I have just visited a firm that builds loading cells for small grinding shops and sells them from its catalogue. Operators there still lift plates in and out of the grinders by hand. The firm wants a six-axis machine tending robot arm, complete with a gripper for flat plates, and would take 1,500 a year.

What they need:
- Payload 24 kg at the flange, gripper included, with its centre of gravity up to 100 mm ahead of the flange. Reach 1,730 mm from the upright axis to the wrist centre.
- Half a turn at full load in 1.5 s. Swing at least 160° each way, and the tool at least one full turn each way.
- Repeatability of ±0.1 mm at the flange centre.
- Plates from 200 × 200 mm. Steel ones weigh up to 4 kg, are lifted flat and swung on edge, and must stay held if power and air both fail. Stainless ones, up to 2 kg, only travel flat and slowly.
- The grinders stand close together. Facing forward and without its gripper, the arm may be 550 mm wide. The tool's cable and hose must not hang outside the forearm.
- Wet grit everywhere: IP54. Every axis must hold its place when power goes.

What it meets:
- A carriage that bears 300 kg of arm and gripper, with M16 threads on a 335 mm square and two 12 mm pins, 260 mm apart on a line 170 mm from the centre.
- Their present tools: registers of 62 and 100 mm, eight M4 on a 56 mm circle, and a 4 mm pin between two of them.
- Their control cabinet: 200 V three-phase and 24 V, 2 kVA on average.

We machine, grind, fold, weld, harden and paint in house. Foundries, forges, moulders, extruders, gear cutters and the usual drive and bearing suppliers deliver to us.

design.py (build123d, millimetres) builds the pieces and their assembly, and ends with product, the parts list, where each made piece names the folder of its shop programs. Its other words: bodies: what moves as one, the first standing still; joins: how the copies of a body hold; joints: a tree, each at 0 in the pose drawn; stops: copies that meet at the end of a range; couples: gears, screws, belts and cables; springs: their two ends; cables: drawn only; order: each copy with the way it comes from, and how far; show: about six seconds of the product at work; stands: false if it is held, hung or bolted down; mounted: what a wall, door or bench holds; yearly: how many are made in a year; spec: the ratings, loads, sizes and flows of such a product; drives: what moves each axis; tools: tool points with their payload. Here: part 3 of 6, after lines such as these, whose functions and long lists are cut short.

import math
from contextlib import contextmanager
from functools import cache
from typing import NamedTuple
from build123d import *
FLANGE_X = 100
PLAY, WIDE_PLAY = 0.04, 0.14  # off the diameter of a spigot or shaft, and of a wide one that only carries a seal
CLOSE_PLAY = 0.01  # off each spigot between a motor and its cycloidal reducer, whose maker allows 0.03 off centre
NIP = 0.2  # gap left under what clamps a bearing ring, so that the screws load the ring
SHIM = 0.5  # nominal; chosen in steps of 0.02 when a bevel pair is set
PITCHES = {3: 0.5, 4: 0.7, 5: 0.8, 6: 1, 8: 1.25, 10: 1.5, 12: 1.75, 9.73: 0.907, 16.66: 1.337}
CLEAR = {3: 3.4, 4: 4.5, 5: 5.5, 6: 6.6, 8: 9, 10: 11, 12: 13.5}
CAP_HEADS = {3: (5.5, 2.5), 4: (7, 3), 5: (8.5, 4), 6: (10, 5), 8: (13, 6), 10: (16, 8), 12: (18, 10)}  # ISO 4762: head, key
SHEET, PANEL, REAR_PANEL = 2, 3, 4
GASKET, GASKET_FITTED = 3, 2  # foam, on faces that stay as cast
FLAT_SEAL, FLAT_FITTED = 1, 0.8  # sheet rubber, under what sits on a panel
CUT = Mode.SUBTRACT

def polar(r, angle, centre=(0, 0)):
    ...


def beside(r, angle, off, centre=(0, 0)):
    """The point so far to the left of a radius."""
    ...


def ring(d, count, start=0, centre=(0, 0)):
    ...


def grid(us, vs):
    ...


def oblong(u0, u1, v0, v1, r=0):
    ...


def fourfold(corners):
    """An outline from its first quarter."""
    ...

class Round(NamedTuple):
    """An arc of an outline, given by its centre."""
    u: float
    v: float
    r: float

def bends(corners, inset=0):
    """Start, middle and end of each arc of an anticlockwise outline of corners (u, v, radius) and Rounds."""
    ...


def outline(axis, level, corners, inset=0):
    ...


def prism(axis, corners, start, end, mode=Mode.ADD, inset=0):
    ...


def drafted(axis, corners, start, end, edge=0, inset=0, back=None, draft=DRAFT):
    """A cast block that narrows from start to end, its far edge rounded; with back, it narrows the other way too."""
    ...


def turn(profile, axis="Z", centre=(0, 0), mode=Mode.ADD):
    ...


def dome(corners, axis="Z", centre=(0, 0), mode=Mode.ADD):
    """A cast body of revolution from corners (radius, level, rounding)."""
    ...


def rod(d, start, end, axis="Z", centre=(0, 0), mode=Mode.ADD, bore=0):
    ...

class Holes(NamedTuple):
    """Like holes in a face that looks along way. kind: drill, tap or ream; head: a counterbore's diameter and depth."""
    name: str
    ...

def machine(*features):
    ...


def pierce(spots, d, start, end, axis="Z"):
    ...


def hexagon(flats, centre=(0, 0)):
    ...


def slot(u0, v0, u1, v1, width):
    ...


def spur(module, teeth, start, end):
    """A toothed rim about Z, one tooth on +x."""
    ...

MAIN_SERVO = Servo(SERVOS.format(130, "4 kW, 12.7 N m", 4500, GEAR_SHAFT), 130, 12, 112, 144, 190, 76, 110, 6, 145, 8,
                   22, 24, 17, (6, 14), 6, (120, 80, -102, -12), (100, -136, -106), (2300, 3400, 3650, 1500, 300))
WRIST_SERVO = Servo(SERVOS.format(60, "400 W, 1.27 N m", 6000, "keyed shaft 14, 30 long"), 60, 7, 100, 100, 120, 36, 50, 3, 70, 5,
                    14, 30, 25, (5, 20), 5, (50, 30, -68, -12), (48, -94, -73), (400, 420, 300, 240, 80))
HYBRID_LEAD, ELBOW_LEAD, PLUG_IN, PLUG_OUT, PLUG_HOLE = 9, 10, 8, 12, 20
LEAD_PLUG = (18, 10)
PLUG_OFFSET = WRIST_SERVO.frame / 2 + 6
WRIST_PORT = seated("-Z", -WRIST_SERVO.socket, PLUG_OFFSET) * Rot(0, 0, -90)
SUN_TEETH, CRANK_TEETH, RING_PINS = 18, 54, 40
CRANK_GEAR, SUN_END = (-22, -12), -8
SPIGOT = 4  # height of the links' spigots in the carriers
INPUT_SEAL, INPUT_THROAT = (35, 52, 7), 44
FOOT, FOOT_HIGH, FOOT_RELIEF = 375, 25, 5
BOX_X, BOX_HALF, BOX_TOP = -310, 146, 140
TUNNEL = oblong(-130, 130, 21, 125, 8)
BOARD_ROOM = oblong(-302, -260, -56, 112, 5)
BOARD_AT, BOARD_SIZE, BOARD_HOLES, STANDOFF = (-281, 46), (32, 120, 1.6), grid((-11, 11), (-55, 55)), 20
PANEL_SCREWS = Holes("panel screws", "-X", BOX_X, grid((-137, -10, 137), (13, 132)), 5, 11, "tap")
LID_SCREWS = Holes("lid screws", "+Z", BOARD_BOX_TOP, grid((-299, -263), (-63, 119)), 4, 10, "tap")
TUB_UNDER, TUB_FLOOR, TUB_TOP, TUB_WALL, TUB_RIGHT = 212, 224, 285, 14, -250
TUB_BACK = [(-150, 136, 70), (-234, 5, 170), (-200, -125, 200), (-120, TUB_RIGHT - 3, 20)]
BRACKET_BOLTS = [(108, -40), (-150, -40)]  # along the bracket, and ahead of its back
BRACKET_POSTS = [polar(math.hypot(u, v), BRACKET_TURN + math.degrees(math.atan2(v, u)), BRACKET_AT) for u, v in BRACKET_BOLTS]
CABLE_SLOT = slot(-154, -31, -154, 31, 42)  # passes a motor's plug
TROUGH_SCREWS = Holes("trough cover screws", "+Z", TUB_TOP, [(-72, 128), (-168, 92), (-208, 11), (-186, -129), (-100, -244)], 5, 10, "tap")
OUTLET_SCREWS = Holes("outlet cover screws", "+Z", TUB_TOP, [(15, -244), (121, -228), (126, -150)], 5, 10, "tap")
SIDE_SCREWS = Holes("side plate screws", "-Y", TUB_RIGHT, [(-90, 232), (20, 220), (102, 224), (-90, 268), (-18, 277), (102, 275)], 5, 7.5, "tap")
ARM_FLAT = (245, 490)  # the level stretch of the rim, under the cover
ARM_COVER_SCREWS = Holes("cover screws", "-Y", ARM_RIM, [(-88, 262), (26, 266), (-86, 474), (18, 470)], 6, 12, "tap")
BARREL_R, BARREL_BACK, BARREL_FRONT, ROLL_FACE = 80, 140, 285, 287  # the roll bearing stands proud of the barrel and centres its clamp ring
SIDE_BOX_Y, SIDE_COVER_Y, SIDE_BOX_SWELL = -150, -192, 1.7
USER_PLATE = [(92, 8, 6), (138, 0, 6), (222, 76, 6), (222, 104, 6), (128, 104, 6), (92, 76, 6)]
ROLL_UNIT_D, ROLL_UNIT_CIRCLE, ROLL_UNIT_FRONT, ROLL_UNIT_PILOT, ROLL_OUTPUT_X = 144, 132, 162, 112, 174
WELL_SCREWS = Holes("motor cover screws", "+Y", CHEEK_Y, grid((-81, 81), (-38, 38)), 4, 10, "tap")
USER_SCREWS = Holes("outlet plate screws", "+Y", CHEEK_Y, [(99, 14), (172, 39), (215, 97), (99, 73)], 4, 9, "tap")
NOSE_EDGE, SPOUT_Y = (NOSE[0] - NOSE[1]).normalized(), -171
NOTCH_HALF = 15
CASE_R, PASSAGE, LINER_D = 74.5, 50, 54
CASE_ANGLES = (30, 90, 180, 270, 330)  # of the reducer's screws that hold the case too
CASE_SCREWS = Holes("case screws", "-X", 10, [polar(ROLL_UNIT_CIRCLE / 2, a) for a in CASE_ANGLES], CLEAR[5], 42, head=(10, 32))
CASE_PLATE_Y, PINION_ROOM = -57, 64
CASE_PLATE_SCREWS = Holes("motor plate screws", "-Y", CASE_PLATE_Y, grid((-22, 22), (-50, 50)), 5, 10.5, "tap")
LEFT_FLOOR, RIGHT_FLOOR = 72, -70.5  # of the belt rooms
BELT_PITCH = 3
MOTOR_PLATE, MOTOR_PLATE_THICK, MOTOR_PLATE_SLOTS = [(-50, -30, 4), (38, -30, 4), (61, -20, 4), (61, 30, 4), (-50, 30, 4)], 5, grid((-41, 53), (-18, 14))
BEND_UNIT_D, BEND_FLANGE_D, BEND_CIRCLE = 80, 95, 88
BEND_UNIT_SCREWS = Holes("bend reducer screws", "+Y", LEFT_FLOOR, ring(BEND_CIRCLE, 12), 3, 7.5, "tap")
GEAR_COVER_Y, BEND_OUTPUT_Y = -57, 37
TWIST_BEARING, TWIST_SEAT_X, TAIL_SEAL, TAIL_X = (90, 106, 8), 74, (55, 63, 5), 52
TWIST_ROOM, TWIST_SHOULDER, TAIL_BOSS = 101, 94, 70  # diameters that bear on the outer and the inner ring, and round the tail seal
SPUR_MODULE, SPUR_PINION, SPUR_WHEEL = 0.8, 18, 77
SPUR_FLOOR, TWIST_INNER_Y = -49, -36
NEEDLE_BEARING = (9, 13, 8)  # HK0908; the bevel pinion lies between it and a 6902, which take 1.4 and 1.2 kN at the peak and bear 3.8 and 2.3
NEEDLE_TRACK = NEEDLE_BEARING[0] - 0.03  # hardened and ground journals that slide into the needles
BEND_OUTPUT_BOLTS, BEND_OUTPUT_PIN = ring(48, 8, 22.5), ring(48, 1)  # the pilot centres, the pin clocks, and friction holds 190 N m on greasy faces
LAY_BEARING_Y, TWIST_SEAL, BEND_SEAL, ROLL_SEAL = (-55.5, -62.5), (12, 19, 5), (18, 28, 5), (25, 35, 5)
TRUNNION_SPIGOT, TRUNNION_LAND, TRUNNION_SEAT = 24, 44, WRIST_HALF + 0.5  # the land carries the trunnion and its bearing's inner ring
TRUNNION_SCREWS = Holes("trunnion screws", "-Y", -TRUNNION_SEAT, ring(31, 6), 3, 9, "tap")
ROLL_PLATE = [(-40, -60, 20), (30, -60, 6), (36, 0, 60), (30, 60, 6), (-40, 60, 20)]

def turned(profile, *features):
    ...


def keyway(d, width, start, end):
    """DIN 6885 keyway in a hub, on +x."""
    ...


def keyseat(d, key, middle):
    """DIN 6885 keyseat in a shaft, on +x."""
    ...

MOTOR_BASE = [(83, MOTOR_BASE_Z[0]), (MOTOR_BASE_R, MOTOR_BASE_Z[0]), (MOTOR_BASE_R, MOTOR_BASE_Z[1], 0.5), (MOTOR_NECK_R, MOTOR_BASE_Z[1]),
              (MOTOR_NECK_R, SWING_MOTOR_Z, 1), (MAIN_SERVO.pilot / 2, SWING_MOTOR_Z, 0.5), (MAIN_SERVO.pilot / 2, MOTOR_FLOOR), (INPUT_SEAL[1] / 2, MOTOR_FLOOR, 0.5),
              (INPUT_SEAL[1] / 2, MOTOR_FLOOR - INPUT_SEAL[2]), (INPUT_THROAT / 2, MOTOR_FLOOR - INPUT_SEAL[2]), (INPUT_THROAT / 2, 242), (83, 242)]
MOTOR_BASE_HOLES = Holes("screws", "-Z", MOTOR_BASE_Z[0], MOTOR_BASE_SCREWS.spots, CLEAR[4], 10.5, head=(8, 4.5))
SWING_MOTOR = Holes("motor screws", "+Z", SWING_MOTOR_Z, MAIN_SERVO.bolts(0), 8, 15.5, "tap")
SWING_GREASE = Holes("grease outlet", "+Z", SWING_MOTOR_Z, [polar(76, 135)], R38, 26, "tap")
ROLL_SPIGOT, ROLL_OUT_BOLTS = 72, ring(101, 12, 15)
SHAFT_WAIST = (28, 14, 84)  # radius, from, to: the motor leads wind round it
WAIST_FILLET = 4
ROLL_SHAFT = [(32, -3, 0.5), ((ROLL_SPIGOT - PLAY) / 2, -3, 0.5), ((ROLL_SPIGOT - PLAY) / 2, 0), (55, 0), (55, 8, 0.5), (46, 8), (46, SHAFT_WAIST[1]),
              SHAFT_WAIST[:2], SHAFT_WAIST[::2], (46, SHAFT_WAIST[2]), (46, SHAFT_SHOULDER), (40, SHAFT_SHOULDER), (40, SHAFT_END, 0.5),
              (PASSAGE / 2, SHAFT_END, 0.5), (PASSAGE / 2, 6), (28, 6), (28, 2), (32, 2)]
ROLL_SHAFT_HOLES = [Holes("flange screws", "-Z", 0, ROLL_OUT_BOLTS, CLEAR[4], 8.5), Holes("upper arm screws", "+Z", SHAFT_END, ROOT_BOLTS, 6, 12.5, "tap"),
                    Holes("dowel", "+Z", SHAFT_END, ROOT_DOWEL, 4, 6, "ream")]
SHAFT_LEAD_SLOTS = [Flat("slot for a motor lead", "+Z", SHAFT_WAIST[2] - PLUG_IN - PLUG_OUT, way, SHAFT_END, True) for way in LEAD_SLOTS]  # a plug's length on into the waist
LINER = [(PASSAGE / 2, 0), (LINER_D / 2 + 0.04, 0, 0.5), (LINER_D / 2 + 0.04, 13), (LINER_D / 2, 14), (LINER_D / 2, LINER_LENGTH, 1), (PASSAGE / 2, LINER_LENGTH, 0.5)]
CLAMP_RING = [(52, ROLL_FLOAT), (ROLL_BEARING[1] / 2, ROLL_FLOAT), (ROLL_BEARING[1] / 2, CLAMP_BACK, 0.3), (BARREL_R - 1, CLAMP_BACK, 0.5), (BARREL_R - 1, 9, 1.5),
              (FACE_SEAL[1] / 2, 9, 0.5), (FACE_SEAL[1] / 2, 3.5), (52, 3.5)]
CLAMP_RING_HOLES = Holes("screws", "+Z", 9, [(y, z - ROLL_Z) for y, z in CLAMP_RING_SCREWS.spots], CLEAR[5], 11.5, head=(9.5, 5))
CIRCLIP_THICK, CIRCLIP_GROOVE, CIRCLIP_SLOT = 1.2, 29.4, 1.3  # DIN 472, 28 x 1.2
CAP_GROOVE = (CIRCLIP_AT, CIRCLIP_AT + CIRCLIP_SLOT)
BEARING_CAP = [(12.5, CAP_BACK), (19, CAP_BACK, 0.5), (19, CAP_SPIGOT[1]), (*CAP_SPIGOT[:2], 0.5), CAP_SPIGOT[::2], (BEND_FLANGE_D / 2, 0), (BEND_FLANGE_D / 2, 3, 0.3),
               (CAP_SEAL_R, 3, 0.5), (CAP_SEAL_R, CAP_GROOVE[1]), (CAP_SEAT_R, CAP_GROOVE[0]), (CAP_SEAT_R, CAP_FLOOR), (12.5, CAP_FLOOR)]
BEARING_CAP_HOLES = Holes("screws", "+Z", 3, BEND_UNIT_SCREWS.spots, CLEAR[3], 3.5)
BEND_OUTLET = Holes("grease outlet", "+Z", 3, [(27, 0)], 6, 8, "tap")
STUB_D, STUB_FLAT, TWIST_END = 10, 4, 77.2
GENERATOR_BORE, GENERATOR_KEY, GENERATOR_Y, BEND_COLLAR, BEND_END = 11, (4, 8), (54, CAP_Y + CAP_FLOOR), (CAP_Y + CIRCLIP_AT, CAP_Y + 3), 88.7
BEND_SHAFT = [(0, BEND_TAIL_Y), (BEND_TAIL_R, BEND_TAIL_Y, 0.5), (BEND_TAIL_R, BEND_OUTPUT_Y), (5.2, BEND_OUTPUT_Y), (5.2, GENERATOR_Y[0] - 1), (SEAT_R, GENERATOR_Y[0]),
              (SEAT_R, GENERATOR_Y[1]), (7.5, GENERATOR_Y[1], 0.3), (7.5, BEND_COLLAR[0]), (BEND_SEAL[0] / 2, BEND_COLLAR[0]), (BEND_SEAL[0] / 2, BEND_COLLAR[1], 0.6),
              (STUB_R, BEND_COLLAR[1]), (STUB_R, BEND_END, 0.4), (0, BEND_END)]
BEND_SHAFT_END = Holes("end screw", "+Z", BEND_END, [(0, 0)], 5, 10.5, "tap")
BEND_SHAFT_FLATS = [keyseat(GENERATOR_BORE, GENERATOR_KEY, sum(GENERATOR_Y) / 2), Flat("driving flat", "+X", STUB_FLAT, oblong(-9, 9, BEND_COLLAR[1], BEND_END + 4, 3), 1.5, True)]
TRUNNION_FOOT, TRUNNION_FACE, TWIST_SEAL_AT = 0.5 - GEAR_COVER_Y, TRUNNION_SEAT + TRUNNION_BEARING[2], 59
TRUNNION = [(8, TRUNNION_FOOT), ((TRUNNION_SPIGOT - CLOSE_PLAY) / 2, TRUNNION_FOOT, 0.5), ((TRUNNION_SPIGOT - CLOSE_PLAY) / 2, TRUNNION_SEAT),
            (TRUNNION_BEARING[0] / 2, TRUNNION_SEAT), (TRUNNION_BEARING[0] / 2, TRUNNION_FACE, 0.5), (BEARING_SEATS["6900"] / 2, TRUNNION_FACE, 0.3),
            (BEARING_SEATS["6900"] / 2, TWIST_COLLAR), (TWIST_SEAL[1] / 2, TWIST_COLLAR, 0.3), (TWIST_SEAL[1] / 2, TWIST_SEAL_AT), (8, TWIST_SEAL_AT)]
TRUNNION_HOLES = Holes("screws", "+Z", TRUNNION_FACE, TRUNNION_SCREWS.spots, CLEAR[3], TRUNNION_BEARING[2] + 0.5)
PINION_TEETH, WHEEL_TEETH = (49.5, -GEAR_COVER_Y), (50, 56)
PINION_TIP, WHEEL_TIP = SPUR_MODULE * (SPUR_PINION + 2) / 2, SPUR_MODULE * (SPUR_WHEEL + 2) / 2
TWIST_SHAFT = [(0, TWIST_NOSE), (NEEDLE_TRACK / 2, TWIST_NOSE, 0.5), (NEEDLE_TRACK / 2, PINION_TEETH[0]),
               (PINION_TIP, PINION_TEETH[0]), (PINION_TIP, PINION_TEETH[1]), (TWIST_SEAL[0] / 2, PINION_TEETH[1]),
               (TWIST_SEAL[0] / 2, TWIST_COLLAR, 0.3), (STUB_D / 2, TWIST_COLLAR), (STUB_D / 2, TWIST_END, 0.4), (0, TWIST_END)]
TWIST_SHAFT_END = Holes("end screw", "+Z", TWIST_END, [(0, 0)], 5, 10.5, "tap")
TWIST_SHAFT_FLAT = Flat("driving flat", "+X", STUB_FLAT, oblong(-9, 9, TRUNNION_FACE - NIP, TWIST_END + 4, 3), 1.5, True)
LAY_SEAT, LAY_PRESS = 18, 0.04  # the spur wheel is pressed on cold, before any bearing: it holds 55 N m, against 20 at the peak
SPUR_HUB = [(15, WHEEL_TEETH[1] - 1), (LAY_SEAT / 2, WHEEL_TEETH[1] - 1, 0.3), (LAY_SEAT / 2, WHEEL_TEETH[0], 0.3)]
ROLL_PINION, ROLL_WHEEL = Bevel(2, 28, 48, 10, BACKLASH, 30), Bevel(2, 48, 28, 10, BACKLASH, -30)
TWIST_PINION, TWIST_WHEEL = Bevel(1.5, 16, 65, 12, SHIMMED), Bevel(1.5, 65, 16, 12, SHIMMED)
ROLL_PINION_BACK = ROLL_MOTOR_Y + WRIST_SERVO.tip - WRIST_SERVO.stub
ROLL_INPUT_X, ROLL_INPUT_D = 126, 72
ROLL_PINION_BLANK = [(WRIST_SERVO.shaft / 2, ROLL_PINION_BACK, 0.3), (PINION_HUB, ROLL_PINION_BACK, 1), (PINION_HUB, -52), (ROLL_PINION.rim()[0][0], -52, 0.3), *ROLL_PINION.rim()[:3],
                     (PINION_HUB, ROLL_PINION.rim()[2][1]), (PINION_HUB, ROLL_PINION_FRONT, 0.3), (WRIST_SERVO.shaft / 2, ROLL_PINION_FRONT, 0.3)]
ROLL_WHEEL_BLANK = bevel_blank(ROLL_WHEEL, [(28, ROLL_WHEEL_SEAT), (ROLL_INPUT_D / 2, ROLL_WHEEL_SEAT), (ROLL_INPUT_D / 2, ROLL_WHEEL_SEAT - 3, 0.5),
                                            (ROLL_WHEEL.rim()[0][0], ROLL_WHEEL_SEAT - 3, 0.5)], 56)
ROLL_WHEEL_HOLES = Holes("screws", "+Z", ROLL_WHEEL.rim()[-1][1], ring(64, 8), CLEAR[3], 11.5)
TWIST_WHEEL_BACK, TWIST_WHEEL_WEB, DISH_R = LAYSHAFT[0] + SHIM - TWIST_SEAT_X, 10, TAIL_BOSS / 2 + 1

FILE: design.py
TWIST_WHEEL_HOLES = Holes("screws", "+Z", TWIST_WHEEL_BACK + TWIST_WHEEL_WEB, ring(64, 8), CLEAR[4], TWIST_WHEEL_WEB + 0.5)
TWIST_WHEEL_PIN = Holes("dowel", "-Z", TWIST_WHEEL_BACK, [(41, 0)], 4, 5, "ream")
TWIST_WHEEL_BLANK = [(TAIL_SEAL[0] / 2, TWIST_WHEEL_BACK, 0.5), (TWIST_SHOULDER / 2, TWIST_WHEEL_BACK, 0.3), (TWIST_SHOULDER / 2, -18), (TWIST_WHEEL.rim()[0][0], -16),
                     *TWIST_WHEEL.rim(), (DISH_R, TWIST_WHEEL.rim()[-1][1]), (DISH_R, TWIST_WHEEL_HOLES.level), (TAIL_SEAL[0] / 2, TWIST_WHEEL_HOLES.level, 0.3)]
LAY_NOSE, LAY_END = (NEEDLE_TRACK / 2, TWIST_INNER_Y + NEEDLE_BEARING[2] - 0.3), LAY_BEARING_Y[1] + 0.3
LAY_SHAFT = [(0, LAY_END), (7.5, LAY_END, 0.3), (7.5, LAY_BEARING_Y[0]), ((LAY_SEAT + LAY_PRESS) / 2, LAY_BEARING_Y[0], 0.3), ((LAY_SEAT + LAY_PRESS) / 2, -WHEEL_TEETH[0]),
             (13, -WHEEL_TEETH[0]), *TWIST_PINION.rim()[1:3], (LAY_NOSE[0], TWIST_PINION.rim()[2][1]), (*LAY_NOSE, 0.5), (0, LAY_NOSE[1])]
REGISTERS, TOOL_BOLTS, TOOL_PIN = (62, 100), ring(56, 8, 22.5), [polar(28, 90)]
FLANGE_STEP, FLANGE_TAIL = TWIST_SEAT_X + NIP - FLANGE_X, TAIL_X - TAIL_SEAL[2] + 0.5 - FLANGE_X
FLANGE_SHOULDER = TWIST_SEAT_X + TWIST_BEARING[2] - FLANGE_X
FLANGE_TRACK = FLANGE_SHOULDER + 0.6  # the face seal's lip runs 3.5 inside the track's end
FLANGE = [(PASSAGE / 2, FLANGE_TAIL, 0.5), (TAIL_SEAL[0] / 2 - 0.01, FLANGE_TAIL, 0.8), (TAIL_SEAL[0] / 2 - 0.01, FLANGE_STEP), (TWIST_BEARING[0] / 2, FLANGE_STEP, 0.5),
          (TWIST_BEARING[0] / 2, FLANGE_SHOULDER), (TWIST_SHOULDER / 2, FLANGE_SHOULDER), (TWIST_SHOULDER / 2, FLANGE_TRACK), (REGISTERS[1] / 2, FLANGE_TRACK, 0.8),
          (REGISTERS[1] / 2, -5, 0.5), (REGISTERS[0] / 2 - 0.01, -5), (REGISTERS[0] / 2 - 0.01, 0, 0.3), (PASSAGE / 2, 0, 0.3)]
FLANGE_HOLES = [Holes("tool screws", "+Z", 0, TOOL_BOLTS, 4, 8, "tap"), Holes("tool pin", "+Z", 0, TOOL_PIN, 4, 6, "ream"),
                Holes("bevel wheel screws", "-Z", FLANGE_STEP, TWIST_WHEEL_HOLES.spots, 4, 11, "tap"), Holes("bevel wheel dowel", "-Z", FLANGE_STEP, TWIST_WHEEL_PIN.spots, 4, 6, "ream")]
ADAPTER_TOP, ADAPTER_WEB, TOOL_PLATE = 60, 8, 8
ADAPTER = [(REGISTERS[0] / 2, -4.5, 0.5), (50, -4.5, 0.5), (50, ADAPTER_TOP, 0.5), (37, ADAPTER_TOP, 0.5), (37, ADAPTER_WEB), (23, ADAPTER_WEB, 0.5), (23, 0), (REGISTERS[0] / 2, 0)]
ADAPTER_HOLES = [Holes("flange screws", "-Z", 0, TOOL_BOLTS, CLEAR[4], ADAPTER_WEB + 0.5), Holes("pin", "-Z", 0, TOOL_PIN, 4, ADAPTER_WEB + 0.5, "ream"),
                 Holes("plate screws", "+Z", ADAPTER_TOP, ring(87, 4, 45), 6, 14, "tap"), Holes("way for the leads", "+Y", 50, [(0, 31)], 24, 16)]


def make_swing_motor_base():
    return turned(MOTOR_BASE, MOTOR_BASE_HOLES, SWING_MOTOR, SWING_GREASE)


def make_roll_shaft():
    r, start, end = SHAFT_WAIST
    with BuildPart() as shaft:
        turn(ROLL_SHAFT)
        rims = shaft.edges().filter_by(GeomType.CIRCLE).filter_by_position(Axis.Z, start - 1, end + 1)
        fillet([rim for rim in rims if math.isclose(rim.radius, r)], WAIST_FILLET)
        machine(*ROLL_SHAFT_HOLES, *SHAFT_LEAD_SLOTS)
    return shaft.part


def make_roll_liner():
    return turned(LINER)


def make_roll_clamp_ring():
    return turned(CLAMP_RING, CLAMP_RING_HOLES)


def make_bend_bearing_cap():
    with BuildPart() as cap:
        turn(BEARING_CAP)
        rod(CIRCLIP_GROOVE, *CAP_GROOVE, mode=CUT)
        machine(BEARING_CAP_HOLES, BEND_OUTLET)
    return cap.part


def make_bend_shaft():
    return turned(BEND_SHAFT, BEND_SHAFT_END, *BEND_SHAFT_FLATS)


def make_wrist_trunnion():
    return turned(TRUNNION, TRUNNION_HOLES)


def make_tool_flange():
    return turned(FLANGE, *FLANGE_HOLES)


def make_gripper_adapter():
    return turned(ADAPTER, *ADAPTER_HOLES)


def make_twist_pinion_shaft():
    with BuildPart() as shaft:
        turn(TWIST_SHAFT)
        rod(2 * PINION_TIP + 1, *PINION_TEETH, mode=CUT)
        spur(SPUR_MODULE, SPUR_PINION, *PINION_TEETH)
        machine(TWIST_SHAFT_END, TWIST_SHAFT_FLAT)
    return shaft.part


def make_twist_spur_wheel():
    with BuildPart() as wheel:
        spur(SPUR_MODULE, SPUR_WHEEL, *WHEEL_TEETH)
        rod(2 * SPUR_HUB[0][0], *WHEEL_TEETH, mode=CUT)
        turn([*SPUR_HUB, (SPUR_HUB[0][0], WHEEL_TEETH[0])])
    return wheel.part


def make_roll_bevel_pinion():
    with BuildPart() as pinion:
        turn(ROLL_PINION_BLANK)
        keyway(WRIST_SERVO.shaft, WRIST_SERVO.key[0], ROLL_PINION_BACK, 0)
        add(ROLL_PINION.gaps(), mode=CUT)
    return pinion.part


def make_roll_bevel_wheel():
    with BuildPart() as wheel:
        turn(ROLL_WHEEL_BLANK)
        machine(ROLL_WHEEL_HOLES)
        add(ROLL_WHEEL.gaps(0.5), mode=CUT)
    return wheel.part


def make_twist_bevel_pinion():
    with BuildPart() as pinion:
        turn(LAY_SHAFT)
        add(TWIST_PINION.gaps(), mode=CUT)
    return pinion.part


def make_twist_bevel_wheel():
    with BuildPart() as wheel:
        turn(TWIST_WHEEL_BLANK)
        machine(TWIST_WHEEL_HOLES, TWIST_WHEEL_PIN)
        add(TWIST_WHEEL.gaps(), mode=CUT)
    return wheel.part


# Each cup rides on a sprung stem: it meets the work 25 ahead of the magnets and gives way until they lie on it too.
STEM_D, STEM_BELOW, STEM_ABOVE, STROKE = 9, 64, 88, 28
GUIDE_D, GUIDE_THREAD = 14, (-10, 18)
CUP_STEM = [(2.5, -STEM_BELOW), ((STEM_D - 0.06) / 2, -STEM_BELOW, 0.4), ((STEM_D - 0.06) / 2, STEM_ABOVE, 0.4), (2.5, STEM_ABOVE)]
STEM_PORTS = [Holes("cup port", "-Z", -STEM_BELOW, [(0, 0)], 6, 8, "tap"), Holes("hose port", "+Z", STEM_ABOVE, [(0, 0)], 6, 8, "tap")]
CUP_GUIDE = [(STEM_D / 2, STROKE - STEM_BELOW), (5.7, STROKE - STEM_BELOW, 0.4), (5.7, GUIDE_THREAD[0]), (GUIDE_D / 2, GUIDE_THREAD[0]), (GUIDE_D / 2, GUIDE_THREAD[1]),
             (6.2, GUIDE_THREAD[1]), (6.2, STEM_ABOVE, 0.4), (STEM_D / 2, STEM_ABOVE)]
GUIDE_RELIEF = Holes("relief above the guide bore", "+Z", STEM_ABOVE, [(0, 0)], STEM_D + 0.5, 50)
CUP_SPRING = {"wire": 0.8, "outer": 13.5, "active_coils": 10, "free_length": 68, "fitted_length": STEM_BELOW + GUIDE_THREAD[0], "ends": "closed"}  # 2.5 to 7.5 N


def make_cup_stem():
    return turned(CUP_STEM, *STEM_PORTS)


def make_cup_guide():
    return turned(CUP_GUIDE, GUIDE_RELIEF)


def make_cup_spring():
    with BuildPart() as coil:
        rod(CUP_SPRING["outer"], 0, CUP_SPRING["fitted_length"], bore=CUP_SPRING["outer"] - 2 * CUP_SPRING["wire"])
    return coil.part

# ================================================================ sheet pieces: flat on z = 0
class Plate(NamedTuple):
    """A flat blank: its outline, cut holes as (spots, diameter), windows, and threads as (spots, size)."""
    thickness: float
    corners: list
    holes: list = []
    windows: list = []
    threads: list = []

    def blank(self):
        face = outline("Z", 0, self.corners)
        circles = [Pos(*s) * Face(Wire.make_circle(d / 2)) for spots, d in self.holes for s in spots]
        return face.cut(*circles, *(outline("Z", 0, w) for w in self.windows)).faces()[0]

    def tapped(self):
        return [Holes(f"M{size} threads", "+Z", self.thickness, spots, size, self.thickness + 2.5 * PITCHES[size], "tap") for spots, size in self.threads]


def cut_plate(plate):
    with BuildPart() as piece:
        extrude(plate.blank(), amount=plate.thickness, dir=(0, 0, 1))
        machine(*plate.tapped())
    return piece.part


def around(centre, half_u, half_v, r=2):
    return oblong(centre[0] - half_u, centre[0] + half_u, centre[1] - half_v, centre[1] + half_v, r)


# the panel, in the base's y and z
SIGNAL_AT, SIGNAL_LONG, POWER_AT, POWER_LONG, ROUND_AT, AIR_AT, GREASE_AT = (113, 67), 78, (54, 70), 96, (-6, 54), (4, 102), (-116, 112)
ROUND_BOLTS, ROUND_HOLE, AIR_HOLE = 41.6, 29, 12.5  # MIL-DTL-5015 shell size 20
SIGNAL_BOLTS, POWER_BOLTS = [[(y, z + s * (long / 2 - 5)) for s in (-1, 1)] for (y, z), long in ((SIGNAL_AT, SIGNAL_LONG), (POWER_AT, POWER_LONG))]
BLANK_BOLTS, BATTERY_BOLTS = grid((-29, -79), (79, 112)), [(-35, 61), (-35, 27), (-103, 92), (-123, 39)]
SPARE_BOLTS = [(96, 28), (12, 29), *grid((-18, -90), (80, 118))]  # screws close the threads for cable screens and for an option's larger plate
CELLS_AT = (-78, 44)
HOLDER_BOLTS = [(CELLS_AT[0] + s * 30, CELLS_AT[1]) for s in (-1, 1)]
CONNECTOR_PANEL = Plate(REAR_PANEL, oblong(-BOX_HALF, BOX_HALF, FOOT_RELIEF, BOX_TOP, 4), [(PANEL_SCREWS.spots, CLEAR[5]), ([ROUND_AT], ROUND_HOLE), ([AIR_AT, GREASE_AT], AIR_HOLE)],
                        [around(SIGNAL_AT, 11, SIGNAL_LONG / 2 - 13), around(POWER_AT, 11, POWER_LONG / 2 - 13), around((-54, 96), 18, 13), around(CELLS_AT, 36, 18)],
                        [(SIGNAL_BOLTS + POWER_BOLTS + BLANK_BOLTS + BATTERY_BOLTS + SPARE_BOLTS, 4), (ring(ROUND_BOLTS, 4, 45, ROUND_AT), 3)])
OPTION_BLANK = Plate(SHEET, oblong(-85, -23, 73, 118, 3), [(BLANK_BOLTS, CLEAR[4])])
BATTERY_COVER = Plate(PANEL, [(-126, 9, 3), (-29, 9, 3), (-29, 67, 3), (-96, 67, 5), (-96, 98, 3), (-140, 98, 3), (-140, 24, 3)], [(BATTERY_BOLTS, CLEAR[4])], [], [(HOLDER_BOLTS, 3)])
BOARD_LID = Plate(SHEET, oblong(BOX_X + 2, -254, -71, 127, 5), [(LID_SCREWS.spots, CLEAR[4])])
PANEL_GASKET = Plate(GASKET, CONNECTOR_PANEL.corners, CONNECTOR_PANEL.holes[:1], [TUNNEL])
LID_GASKET = Plate(GASKET, BOARD_LID.corners, BOARD_LID.holes, [BOARD_ROOM])
BLANK_GASKET = Plate(FLAT_SEAL, OPTION_BLANK.corners, OPTION_BLANK.holes, CONNECTOR_PANEL.windows[2:3])
BATTERY_GASKET = Plate(FLAT_SEAL, BATTERY_COVER.corners, BATTERY_COVER.holes, CONNECTOR_PANEL.windows[3:])
# Diameter of each line, and its place along the turret's slot. The leads of swing and shoulder have 4 x 4 mm2 and a brake pair each;
# the arm's power cable has 4 x 1.5 mm2 for the elbow and earth, 9 x 0.5 for the wrist and 5 x 0.25 for the brakes
RISERS = {"swing power": (12, 41), "shoulder power": (12, 25.5), "swing encoder": (6, 13), "shoulder encoder": (6, 3.5),
          "power": (11, -8.5), "encoders": (8, -21.5), "user": (7, -32.5), "air": (9.5, -44)}
SLOT_X, BUNG, BUNG_SLIT = CABLE_SLOT[0].u, 12, 0.6  # two layers, slit from one end through every hole: they open round the lines, and the slot squeezes them shut
BUNG_R = CABLE_SLOT[0].r + 1
BUNG_END = CABLE_SLOT[1].v + BUNG_R
BUNG_JAW = [*((BUNG_SLIT / 2 + deep, y + side * d / 2, deep) for d, y in RISERS.values() for deep, side in ((0, 1), (d / 2, 1), (d / 2, -1), (0, -1))),
            (BUNG_SLIT / 2, -BUNG_END, 0), (BUNG_R, -BUNG_END, BUNG_R - 1), (BUNG_R, BUNG_END, BUNG_R - 1)][1:]
CABLE_BUNG = Plate(BUNG / 2, BUNG_JAW + [(-u, v, r) for u, v, r in BUNG_JAW[::-1]])
GUARD_AT, GUARD_TURN, GUARD_BOLTS = (-128, 90), 48, grid((-30, 30), (-32,))
GUARD_LONG, GUARD_HIGH, GUARD_FOOT, GUARD_ROOF = 96, 45, 40, 22
GUARD_SCREWS = [polar(math.hypot(u, v), GUARD_TURN + math.degrees(math.atan2(v, u)), GUARD_AT) for u, v in GUARD_BOLTS]
SEAM = [(-8, TUB_RIGHT + 0.5), (-72, -184), (-72, -108)]  # where the two covers butt, over a strip
SEAM_TURN = math.degrees(math.atan2(SEAM[1][1] - SEAM[0][1], SEAM[1][0] - SEAM[0][0]))
SEAM_SCREWS = [[beside(along, SEAM_TURN, side * 7, SEAM[0]) for along in (35, 78)] for side in (1, -1)]
SEAM_STRIP = Plate(PANEL, [(-39, -236, 2), (-3, -236, 2), (-59, -179, 10), (-59, -108, 2), (-78, -108, 2), (-78, -160, 10), (-85, -189, 10)], [], [], [(sum(SEAM_SCREWS, []), 4)])
TROUGH_COVER = Plate(SHEET, [(-46, 134, 6), *[(u + 2, v * 0.986, r) for u, v, r in TUB_BACK], (*SEAM[0], 1), (*SEAM[1], 20), (*SEAM[2], 2), (-100, SEAM[2][1], 4), (-100, 45, 40), (-46, 90, 10)],
                     [(TROUGH_SCREWS.spots, CLEAR[5]), (BRACKET_POSTS[1:], 39), (GUARD_SCREWS + SEAM_SCREWS[0], CLEAR[4])])
SLEEVE_D, CLAMP_OFFSET, ARM_CLAMP_OFFSET, CLAMP_BOLTS = 36, 33, 23, (-27, 27)
CORES = {"power": (11, -6, -6), "encoders": (8, 6, -6), "user": (7, 6, 6), "air": (RISERS["air"][0], -6, 6)}  # diameter of each line in the sleeve, and its place
TURRET_CLAMP, ARM_CLAMP = (55, 298), (-34, 527)
OUTLET_AT, OUTLET_HOLE = (TURRET_CLAMP[0], TUB_RIGHT + CLAMP_OFFSET), SLEEVE_D + 6
OUTLET_COVER = Plate(SHEET, [(126, TUB_RIGHT + 0.5, 18), (134, -108, 4), *[(u + 0.5, v, r) for (u, v), r in zip(SEAM[::-1], (2, 20, 1))]],
                     [(OUTLET_SCREWS.spots, CLEAR[5]), ([OUTLET_AT], OUTLET_HOLE), (SEAM_SCREWS[1], CLEAR[4])])
ARM_COVER = Plate(SHEET, [(-98, ARM_FLAT[0], 5), (37, ARM_FLAT[0], 5), (27, 380, 200), (27, 547, 5), (-95, 547, 5), (-95, 380, 200)],
                  [(ARM_COVER_SCREWS.spots, CLEAR[6]), ([(ARM_CLAMP[0] + u, ARM_CLAMP[1]) for u in CLAMP_BOLTS], CLEAR[5])])
WELL_SIDE = [(44.3, 65.5, 5), (44.3, 44.3, 5), (65.5, 44.3, 5), (65.5, 0.2, 0), (91, 0.2, 0), (91, 80, 65)]
WELL_COVER = Plate(SHEET, WELL_SIDE + [(-u, v, r) for u, v, r in WELL_SIDE[::-1]], [(WELL_SCREWS.spots[1::2], CLEAR[4])])  # one of two halves round the elbow motor
SIDE_PLATE = Plate(PANEL, [(-108, 213, 4), (112, 213, 4), (122, 296, 6), (40, 318, 20), (0, 286, 10), (-108, 286, 4)],
                   [(SIDE_SCREWS.spots + [(TURRET_CLAMP[0] + u, TURRET_CLAMP[1]) for u in CLAMP_BOLTS], CLEAR[5])])
USER_AT, USER_AIR, ELBOW_LEAD_AT = (147, 62), [(185, 76), (120, 31)], (115, 59)
OUTLET_PLATE = Plate(PANEL, USER_PLATE, [(USER_SCREWS.spots, CLEAR[4]), ([USER_AT], ROUND_HOLE), (USER_AIR, AIR_HOLE), ([ELBOW_LEAD_AT], PLUG_HOLE)], [],
                     [(ring(ROUND_BOLTS, 4, 45, USER_AT), 3)])
PILOT_HOLE = [([(0, 0)], WRIST_SERVO.pilot + 0.2)]
ROLL_SHIM = Plate(SHIM, ROLL_PLATE, [([(0, 0)], PINION_ROOM + 0.5), (CASE_PLATE_SCREWS.spots, CLEAR[5])])
TWIST_SHIM = Plate(SHIM, around((0, 0), *[TWIST_SHOULDER / 2] * 3), [([(0, 0)], TAIL_SEAL[0] + 0.3), (TWIST_WHEEL_HOLES.spots + TWIST_WHEEL_PIN.spots, CLEAR[4])])
WRIST_MOTOR_PLATE = Plate(MOTOR_PLATE_THICK, MOTOR_PLATE, PILOT_HOLE, [slot(u - 2, -v, u + 2, -v, CLEAR[4]) for u, v in MOTOR_PLATE_SLOTS], [(WRIST_SERVO.bolts(), 5)])
KEEPER = Plate(1, around((0, 0), *[TRUNNION_LAND / 2] * 3), [([(0, 0)], 19.5), (TRUNNION_SCREWS.spots, CLEAR[3])])  # holds both bearings on the trunnion
NEAR_MAGNETS, FAR_MAGNETS, LARGE_CUP_AT, SMALL_CUP_AT = grid((-62, 62), (93,)), grid((-62, 62), (228,)), (62, 168), (-62, 132)
DISTRIBUTOR_HIGH, DISTRIBUTOR_BOLTS, TERMINALS_Y, MANIFOLD_Y = 14, (-19, 19), 9, -9  # inside the adapter
HOSE_CLIP_Y, HOSE_CLIP_HIGH, HOSE_LANE = 112, 8, (6, 6)  # holds both hoses down on the plate, so far aside and above it
GRIPPER_PLATE = Plate(TOOL_PLATE, [(-76, -52, 4), (76, -52, 4), (76, 244, 4), (44, 244, 4), (44, 120, 12), (-44, 120, 12), (-44, 244, 4), (-76, 244, 4)],
                      [(ADAPTER_HOLES[2].spots, CLEAR[6]), (NEAR_MAGNETS + FAR_MAGNETS, CLEAR[8]), ([LARGE_CUP_AT, SMALL_CUP_AT], GUIDE_D + 0.5), (grid((-24, 24), (96,)), 12)],
                      [], [(grid(DISTRIBUTOR_BOLTS, (TERMINALS_Y, MANIFOLD_Y)), 3), ([(0, HOSE_CLIP_Y)], 3)])


def make_connector_panel():
    return cut_plate(CONNECTOR_PANEL)


def make_option_blank():
    return cut_plate(OPTION_BLANK)


def make_battery_cover():
    return cut_plate(BATTERY_COVER)


def make_board_lid():
    return cut_plate(BOARD_LID)


def make_panel_gasket():
    return cut_plate(PANEL_GASKET)


def make_lid_gasket():
    return cut_plate(LID_GASKET)


def make_blank_gasket():
    return cut_plate(BLANK_GASKET)


def make_battery_gasket():
    return cut_plate(BATTERY_GASKET)


def make_cable_bung():
    return cut_plate(CABLE_BUNG)


def make_trough_cover():
    return cut_plate(TROUGH_COVER)


def make_outlet_cover():
    return cut_plate(OUTLET_COVER)


def make_side_plate():
    return cut_plate(SIDE_PLATE)


def make_user_outlet_plate():
    return cut_plate(OUTLET_PLATE)


def make_seam_strip():
    return cut_plate(SEAM_STRIP)


def make_lower_arm_cover():
    return cut_plate(ARM_COVER)


def make_elbow_motor_cover():
    return cut_plate(WELL_COVER)


def make_roll_shim():
    return cut_plate(ROLL_SHIM)


def make_twist_shim():
    return cut_plate(TWIST_SHIM)


def make_wrist_motor_plate():
    return cut_plate(WRIST_MOTOR_PLATE)


def make_bearing_keeper():
    return cut_plate(KEEPER)


def make_gripper_plate():
    return cut_plate(GRIPPER_PLATE)


BRACKET_HALF, BRACKET_HIGH, BRACKET_THICK, BRACKET_BEND, BRACKET_TAB = 172, 82, 8, 12, 58
BRACKET_NOTCH, BRACKET_EYES, BRACKET_EYE = (-122, 92, 38), grid((-150, 150), (60,)), 24


def make_lifting_bracket():
    t, r = BRACKET_THICK, BRACKET_BEND
    with BuildPart() as bracket:
        prism("X", [(-BRACKET_TAB, 0, 0), (0, 0, r + t), (0, BRACKET_HIGH, 0), (-t, BRACKET_HIGH, 0), (-t, t, r), (-BRACKET_TAB, t, 0)], -BRACKET_HALF, BRACKET_HALF)
        fillet(bracket.edges().filter_by(Axis.Y).group_by(Axis.Z)[-1], 4)
        prism("Y", oblong(*BRACKET_NOTCH[:2], -30, BRACKET_NOTCH[2], 12), -BRACKET_TAB, 0, CUT)
        pierce(BRACKET_EYES, BRACKET_EYE, -t, 0, "Y")
        pierce(BRACKET_BOLTS, CLEAR[12], 0, t)
    return bracket.part


def make_lead_guard():
    t, high = SHEET, GUARD_HIGH
    with BuildPart() as guard:
        prism("X", [(-GUARD_FOOT, 0, 0), (0, 0, 2 * t), (0, high, 2 * t), (-GUARD_ROOF, high, 0), (-GUARD_ROOF, high - t, 0), (-t, high - t, t), (-t, t, t), (-GUARD_FOOT, t, 0)],
              -GUARD_LONG / 2, GUARD_LONG / 2)
        pierce(GUARD_BOLTS, CLEAR[4], 0, t)
    return guard.part


def make_encoder_supply_board():
    wide, long, thick = BOARD_SIZE
    with BuildPart() as board:
        prism("Z", around((0, 0), wide / 2, long / 2, 0), 0, thick)
        pierce(BOARD_HOLES, 3.2, 0, thick)
    return board.part


# ================================================================ bought units, drawn to their sizes
def servo_section(m):
    """A square, its corners notched for the screws and their key."""
    half, notch = m.frame / 2, m.circle / 8 ** 0.5 - CAP_HEADS[m.screw][0] / 2 - 1
    return fourfold([(half, notch, half / 14), (notch, notch, half / 14), (notch, half, half / 14)])


def plug_section(size):
    u, v = size[0] / 2, size[1] / 2
    return [(-u, -v, 2), (u, -v, 2), (u, v - 3, 0), (u - 3, v, 0), (-u, v, 2)]


def lead_port(place, size=LEAD_PLUG):
    """The keyed socket for a flat plug, with the catch for its latch."""
    side = -size[1] / 2
    with BuildPart(mode=Mode.PRIVATE) as port:
        prism("Z", plug_section(size), -PLUG_IN, 0)
        prism("Z", oblong(-3.5, 3.5, side - 0.6, side + 1), -7.5, -4.95)
    add(place * port.part, mode=CUT)


def flat_plug(size):
    side = -size[1] / 2
    with BuildPart() as plug:
        prism("Z", plug_section(size), -PLUG_IN, PLUG_OUT)
        prism("Z", oblong(-3.5, 3.5, side - 1, side + 1.8), -PLUG_IN, 6, CUT)
        prism("X", [(side + v, z, 0) for v, z in ((0, -7.5), (1, -7.5), (1, 6), (0, 6), (0, -5), (-0.5, -5))], -3, 3)  # latch
    return plug.part


def servo_frame(m):
    half, large = m.frame / 2, m.frame > 100
    with BuildPart() as frame:
        prism("Z", around((0, 0), half, half, 20 if large else 3), -m.flange, 0)
        prism("Z", servo_section(m), -m.square, -m.flange)
        turn([(0, 0), ((m.pilot - CLOSE_PLAY) / 2, 0), ((m.pilot - CLOSE_PLAY) / 2, m.nose, 0.5), (0, m.nose)])
        if large:  # finned brake housing
            turn([(0, -m.body), (half - 4, -m.body, 4), (half - 4, -m.square), (0, -m.square)])
            with Locations((0, 0, -(m.square + m.body) / 2)), PolarLocations(half - 4, 28):
                Box(6, 5, m.body - m.square, mode=CUT)
        if m is MAIN_SERVO:  # round power socket, shell 20
            prism("X", around((0, -m.socket), 21, 21, 5), half - 9, half + 3)
            turn([(0, half), (15, half), (15, half + 15, 1), (12.5, half + 15), (12.5, half + 7), (0, half + 7)], "X", (0, -m.socket))
            prism("X", around((0, 12 - m.socket), 1.5, 1.5, 0), half + 7, half + 14)
        elif large:  # box over the power plug
            add(drafted("X", around((0, -m.socket), 21, 21, 5), half - 12, half + 30, 4))
        else:
            prism("X", oblong(-11, 11, -m.socket, 16 - m.socket, 1), half, PLUG_OFFSET + 6.5)
            lead_port(WRIST_PORT)
        rod(m.stator[0], m.brake[2], m.stator[3], mode=CUT)
        rod(*m.brake, mode=CUT)
        rod(m.bearing[0] + 0.5, -m.body, m.nose, mode=CUT)
        for level in m.bearing_levels:
            rod(m.bearing[1], level, level + m.bearing[2], mode=CUT)
        pierce(m.bolts(), CLEAR[m.screw], -m.flange, 0)
    return frame.part


def servo_stator(m):
    d, bore, start, end = m.stator
    with BuildPart() as stator:
        rod(d, start, end, bore=bore)
        pierce(ring(bore + 0.45 * (d - bore), 12), 0.3 * (d - bore), start, end)
    return stator.part


def servo_rotor(m):
    journal, seat, magnets, shoulder = m.bearing[0] / 2, m.shaft / 2 - 0.01, m.stator[1] / 2 - 0.5, m.tip - m.stub
    start, end = m.stator[2] + 0.05, m.stator[3] - 0.05
    with BuildPart() as rotor:
        turn([(0, -m.body - 8), (journal + 8, -m.body - 8), (journal + 8, -m.body - 6), (journal, -m.body - 6), (journal, start), (magnets, start), (magnets, end),
              (journal, end), (journal, shoulder), (seat, shoulder), (seat, m.tip, 0.4), (0, m.tip)])
        machine(keyseat(m.shaft, m.key, m.tip - m.stub / 2), Holes("end screw", "+Z", m.tip, [(0, 0)], m.end_screw, 3 * m.end_screw, "tap"))
    return rotor.part


def servo_brake(m):
    d, start, end = m.brake
    with BuildPart() as brake:
        rod(d, start, end, bore=m.bearing[0] + 0.5)
        rod(d + 1, end - 8, end - 5, mode=CUT, bore=0.8 * d)
    return brake.part


def servo_bearing(m):
    d, od, wide = m.bearing
    a, b = d / 2 + 1.5, od / 2 - 1.5
    return turned([(d / 2 + 0.02, 0), (a, 0), (a, 0.5), (b, 0.5), (b, 0), (od / 2, 0), (od / 2, wide), (b, wide), (b, wide - 0.5), (a, wide - 0.5), (a, wide), (d / 2 + 0.02, wide)])


def servo_encoder(m):
    with BuildPart() as cap:
        if m.frame > 100:
            dome([(0, -m.length, 0), (40, -m.length, 5), (41, -m.body - 22, 1), (45, -m.body - 22, 2), (46, -m.body, 0), (0, -m.body, 0)])
            rod(18, 38, 62, "X", (0, -m.body - 12))
            prism("Z", around((0, 0), 17, 17), -m.length, -m.length + 0.5, CUT)
            for head in ring(98, 4, 45):
                rod(8.5, -m.body - 5, -m.body, centre=head)
                prism("Z", hexagon(3, head), -m.body - 5, -m.body - 2.5, CUT)
        else:
            prism("Z", servo_section(m), -m.body, -m.length, inset=0.6)
        rod(m.shaft + 30, -m.body - 14, -m.body, mode=CUT)
    return cap.part


def cycloid_case(c):
    pilot, bore, front = (c.pilot - CLOSE_PLAY) / 2, c.pins[0] / 2, c.output - 5
    with BuildPart() as case:
        turn([(bore, -c.spigot), (pilot, -c.spigot, 1), (pilot, 0), (c.d / 2, 0, 0.5), (c.d / 2, c.flange, 1), (pilot, c.flange), (pilot, front, 1), (bore, front)])
        with Locations((0, 0, c.pins[2] / 2)), PolarLocations(bore, RING_PINS):
            Cylinder(c.pins[1] / 2, c.pins[2])
        pierce(c.case_bolts(), CLEAR[c.screw], 0, c.flange)
    return case.part


def main_bearing(c):
    return c.carrier - 2, c.pins[0], 10


def cycloid_carrier(c):
    r, recess, top, centre, discs = c.carrier / 2, c.recess / 2, c.output, c.module * 10.6, c.pins[2]
    with BuildPart() as carrier:
        turn([(centre, -11), (r, -11), (r, -10), (r - 1, -10), (r - 1, 0), (centre, 0)])
        turn([(centre, discs), (r - 1, discs), (r - 1, discs + 10), (r, discs + 10), (r, top, 0.5), (recess + 4.7, top), (recess + 4.7, top - 1.6),
              (recess + 2, top - 1.6), (recess + 2, top), (recess, top, 0.5), (recess, top - SPIGOT - 1), (centre, top - SPIGOT - 1)])
        for u, v in c.cranks:  # posts through the discs
            rod(c.crank + 7 - 2 * c.throw, 0, discs, centre=(-u, -v))
        pierce(c.cranks, c.crank, -11, top)
        machine(Holes("output screws", "+Z", top, c.out_bolts(), c.out_screw, 2 * c.out_screw + 2, "tap"))
    return carrier.part


def cycloid_disc(c):
    """One lobe fewer than the case has pins."""
    rim, count = [], 8 * (RING_PINS - 1)
    for k in range(count):
        pin, crank = Vector(*polar(c.pins[0] / 2, 360 * k / count)), Vector(*polar(c.throw, 360 * RING_PINS * k / count))
        rim.append(pin - crank - (pin - crank * RING_PINS).normalized() * (c.pins[1] / 2 + 0.15))
    with BuildPart() as disc:
        extrude(Face(Wire([Edge.make_three_point_arc(rim[k - 1], rim[k], rim[k + 1]) for k in range(0, count, 8)]
                          + [Edge.make_spline(rim[k + 1:k + 8]) for k in range(0, count, 8)])), amount=c.pins[2] / 2 - 0.55, dir=(0, 0, 1))
        pierce(ring(2 * c.cranks[0][0], 6), c.crank + 8, 0, c.pins[2])
        rod(22 * c.module, 0, c.pins[2], mode=CUT)
    return disc.part


def cycloid_crank(c):
    with BuildPart() as crank:
        rod(c.crank - 0.05, CRANK_GEAR[0] - 3, c.output - 12)
        for side, end in ((1, 0.05), (-1, c.pins[2] - 0.05)):
            rod(c.crank + 7.95, end, c.pins[2] / 2, centre=polar(side * c.throw, -180 / CRANK_TEETH))
        spur(c.module, CRANK_TEETH, *CRANK_GEAR)
    return crank.part


def cycloid_input(c):
    m = c.servo
    start, tip, neck = c.motor + m.tip - m.stub, c.motor + m.tip, c.module * (SUN_TEETH / 2 - 1.4)
    with BuildPart() as gear:
        turn([(0, start), (INPUT_SEAL[0] / 2, start), (INPUT_SEAL[0] / 2, tip + 3.5, 1), (neck, tip + 3.5), (neck, CRANK_GEAR[0] - 1), (0, CRANK_GEAR[0] - 1)])
        spur(c.module, SUN_TEETH, CRANK_GEAR[0] - 1, SUN_END)
        rod(m.shaft, start, tip + 1, mode=CUT)
        rod(CLEAR[m.end_screw], tip, 0, mode=CUT)
        keyway(m.shaft, m.key[0], start, tip + 1)
    return gear.part


ROLL_UNIT_THICK, ROLL_UNIT_OUT = ROLL_UNIT_FRONT - BARREL_BACK, ROLL_OUTPUT_X - BARREL_BACK
ROLL_UNIT_OWN = [polar(ROLL_UNIT_CIRCLE / 2, a) for a in range(0, 360, 30) if a not in CASE_ANGLES]


def make_roll_reducer_housing():
    r, pilot, bore = (ROLL_UNIT_D - PLAY) / 2, (ROLL_UNIT_PILOT - PLAY) / 2, ROLL_INPUT_D / 2 + 0.02
    return turned([(bore, -4), (pilot, -4, 0.5), (pilot, 0), (r, 0), (r, ROLL_UNIT_THICK, 0.5), (50, ROLL_UNIT_THICK), (50, 20), (54, 20), (54, 12), (50, 12), (50, 4), (bore, 4)],
                  Holes("own screws", "-Z", 0, ROLL_UNIT_OWN, CLEAR[5], 23, head=(9.5, 6)),
                  Holes("case screws", "-Z", 0, CASE_SCREWS.spots, CLEAR[5], 23))


def make_roll_reducer_output():
    top = ROLL_UNIT_OUT
    return turned([(48, 4.5), (49.97, 4.5), (49.97, 12.05), (53.9, 12.05), (53.9, 19.95), (49.97, 19.95), (49.97, 23), (55, 23), (55, top), (ROLL_SPIGOT / 2, top, 0.5),
                   (ROLL_SPIGOT / 2, top - 4), (28, top - 4), (28, 21), (48, 21)], Holes("shaft screws", "+Z", top, ROLL_OUT_BOLTS, 4, 8, "tap"))


def make_roll_wave_generator():
    back, r = ROLL_INPUT_X - BARREL_BACK, (ROLL_INPUT_D - PLAY) / 2
    return turned([(28, back), (r, back, 0.5), (r, 4.05), (47.9, 4.05), (47.9, 16), (r, 16), (r, 20.95), (28, 20.95)], Holes("wheel screws", "-Z", back, ROLL_WHEEL_HOLES.spots, 3, 7, "tap"))


def make_bend_reducer_housing():
    r = (BEND_UNIT_D - PLAY) / 2
    return turned([(33.02, -28), (r, -28, 0.5), (r, 0), (BEND_FLANGE_D / 2, 0), (BEND_FLANGE_D / 2, 5), (33.02, 5), (33.02, -18), (36, -18), (36, -26), (33.02, -26)],
                  Holes("screws", "+Z", 5, BEND_UNIT_SCREWS.spots, CLEAR[3], 5))


def make_bend_flexspline():
    floor = BEND_OUTPUT_Y - LEFT_FLOOR
    return turned([(16, floor), (29.98, floor, 0.3), (29.98, floor + 3), (33, floor + 3), (33, -25.95), (35.9, -25.95), (35.9, -18.05), (33, -18.05), (33, -6), (31.5, -6),
                   (31.5, floor + 6), (16, floor + 6)], Holes("screws", "+Z", floor + 6, BEND_OUTPUT_BOLTS, CLEAR[6], 6), Holes("pin", "+Z", floor + 6, BEND_OUTPUT_PIN, 4, 6))


def make_bend_wave_generator():
    start, end = GENERATOR_Y
    with BuildPart() as generator:
        turn([(GENERATOR_BORE / 2, start), (31.45, start, 0.5), (31.45, end - 2), (9.3, end - 2), (9.3, end), (GENERATOR_BORE / 2, end, 0.3)])
        keyway(GENERATOR_BORE, GENERATOR_KEY[0], start, end)
    return generator.part


BELT_LINE = 29  # from a wrist motor's flange to the middle of its belt
MOTOR_BELT = BELT_LINE - WRIST_SERVO.tip + WRIST_SERVO.stub
BEND_HUB, TWIST_HUB, HUB_WASHER = BEND_END + 0.3 - BEND_COLLAR[1], TWIST_END + 0.3 - TRUNNION_FACE, 20


def pulley(teeth, width, middle, hub, keyed=True, flanged=True):
    """GT3 pulley of 3 mm pitch; z = 0 is the hub's back, and the end screw lies in a recess."""
    r, start, end = teeth * BELT_PITCH / math.tau - 0.381, middle - width / 2 - 0.3, middle + width / 2 + 0.3
    with BuildPart() as wheel:
        with BuildSketch(Plane.XY.offset(start)):
            Circle(r)
            with PolarLocations(r - 0.3, teeth):
                Circle(0.98, mode=CUT)
        extrude(amount=end - start)
        if flanged:
            rod(23 if keyed else 19.6, 0, start)
            rod(2 * r + 4.5, start - 0.8, start)
            rod(2 * r + 4.5, end, end + 0.8)
        else:  # dished over the trunnion, with a nose that bears on the inner ring
            turn([(0, start), (27.5, start), (27.5, 3.5), (9, 3.5), (9, 0.5), (6.5, 0.5), (6.5, 0), (0, 0)], mode=CUT)
        if keyed:
            rod(WRIST_SERVO.shaft, 0, hub, mode=CUT)
            keyway(WRIST_SERVO.shaft, WRIST_SERVO.key[0], 0, hub)
        else:
            with BuildPart(mode=CUT):
                rod(STUB_D, 0, hub)
                prism("Z", oblong(STUB_FLAT + 0.02, 9, -9, 9), 0, hub, CUT)
        rod(HUB_WASHER + 1, hub, end + 1, mode=CUT)
    return wheel.part


def toothed_belt(belt):
    """GT3 belt round the driven pulley at the origin and the motor's pulley, teeth drawn on the free runs."""
    wheels = [Round(0, 0, belt.radii[0]), Round(*belt.motor, belt.radii[1])]
    (a, _, b), (c, _, d) = bends(wheels, 0.381)
    with BuildPart() as band:
        prism("Z", wheels, -belt.width / 2, belt.width / 2, inset=-0.8)
        prism("Z", wheels, -belt.width / 2, belt.width / 2, CUT, 0.381)
        teeth = []
        for start, end in ((b, c), (d, a)):
            run = Vector(*end) - Vector(*start)
            tooth = Solid.extrude(outline("Z", -belt.width / 2, [(-1, -0.2, 0), (1, -0.2, 0), (0.5, 1.1, 0), (-0.5, 1.1, 0)]), (0, 0, belt.width))
            teeth += [Plane(Vector(*start) + run.normalized() * s, x_dir=run, z_dir=(0, 0, 1)) * tooth for s in range(10, int(run.length) - 9, BELT_PITCH)]
        add(teeth)
    return band.part


def bearing_ring(size, outer, share=0.32):
    d, od, wide = size
    seam = (d + share * (od - d)) / 2
    if outer:
        return turned([(seam + 0.2, 0), (od / 2, 0, 0.3), (od / 2, wide, 0.3), (seam + 0.2, wide)])
    return turned([(d / 2, 0, 0.2), (seam, 0), (seam, wide), (d / 2, wide, 0.2)])


def roller_ring(size, outer):
    """One ring of a crossed roller bearing; the inner one is drawn with the rollers."""
    d, od, wide = size
    seam, mid = (d + od) / 4 + 0.04 * outer, wide / 2
    race = [(seam, wide), (seam, 1.5 * mid), (seam + mid / 2, mid), (seam, 0.5 * mid), (seam, 0)]
    return turned([((od if outer else d) / 2, 0, 0.5), ((od if outer else d) / 2, wide, 0.5), *race])


CIRCLIP_WIDE, CIRCLIP_LUG, CIRCLIP_GAP, CIRCLIP_HOLE = 2.9, 4.8, 5.4, 2  # width opposite the gap, height of the lugs, gap between them, plier holes


def make_bend_circlip():
    """Drawn sprung into its groove, with its gap at -y; it is 30.1 across when free."""
    outer = CIRCLIP_GROOVE / 2
    reach, across = outer - CIRCLIP_LUG + CIRCLIP_HOLE, CIRCLIP_GAP / 2 + CIRCLIP_HOLE
    lean = math.asin(across / reach)
    with BuildPart() as circlip:
        with BuildSketch() as flat:
            Circle(outer + CIRCLIP_WIDE)
            with Locations((0, -0.2 * CIRCLIP_WIDE)):
                Circle(outer - 0.8 * CIRCLIP_WIDE, mode=CUT)  # off centre: the ring thins toward its lugs
            with Locations(Rot(0, 0, math.degrees(lean))):
                with Locations((-CIRCLIP_GAP / 4, -outer)):
                    Rectangle(2 * CIRCLIP_HOLE + CIRCLIP_GAP / 2, 2 * CIRCLIP_LUG)
            mirror(about=Plane.YZ)
            Circle(outer, mode=Mode.INTERSECT)
            Rectangle(CIRCLIP_GAP, 2 * outer, align=(Align.CENTER, Align.MAX), mode=CUT)
            fillet(flat.vertices(), 0.2 * CIRCLIP_WIDE)
            with Locations(*[(side * across, -reach * math.cos(lean)) for side in (-1, 1)]):
                Circle(CIRCLIP_HOLE / 2, mode=CUT)
        extrude(amount=CIRCLIP_THICK)
    return circlip.part


def make_needle_bearing():
    d, od, wide = NEEDLE_BEARING
    return turned([(d / 2, 0, 0.2), (od / 2, 0, 0.4), (od / 2, wide, 0.4), (d / 2, wide, 0.2)])


def lip_seal(size):
    d, od, w = size
    r, h = d / 2, (od - d) / 2
    return turned([(r + a * h, b * w) for a, b in ((0.93, 0), (1, 0.1), (1, 0.9), (0.93, 1), (0.72, 1), (0.72, 0.28), (0.36, 0.28), (0.4, 0.9), (0.23, 0.95), (0, 0.72), (0.2, 0.28), (0.22, 0))])


def output_seal(c):
    """Drawn free: the lip is smaller than its track, the rim larger than its bore."""
    return lip_seal((c.carrier - 1.5, c.pins[0] + 0.4, 7))


def grommet(hole, bore, wall):
    return turned([(bore / 2, -wall), (hole / 2, -wall, 0.3), (hole / 2, 0), (hole / 2 + 2, 0), (hole / 2 + 2, 2, 0.8), (bore / 2, 2, 0.4)])

def make_harness_grommet():
    """Fills the side cover's notch behind the clamp."""
    with BuildPart() as rubber:
        prism("Z", oblong(-NOTCH_HALF - 0.3, NOTCH_HALF + 0.3, -NOTCH_HALF - 0.3, SIDE_BOX_Y - SPOUT_Y + 0.3), -8, 1)
        for d, *at in CORES.values():
            pierce([(-at[0], at[1])], d, -8, 1)
    return rubber.part
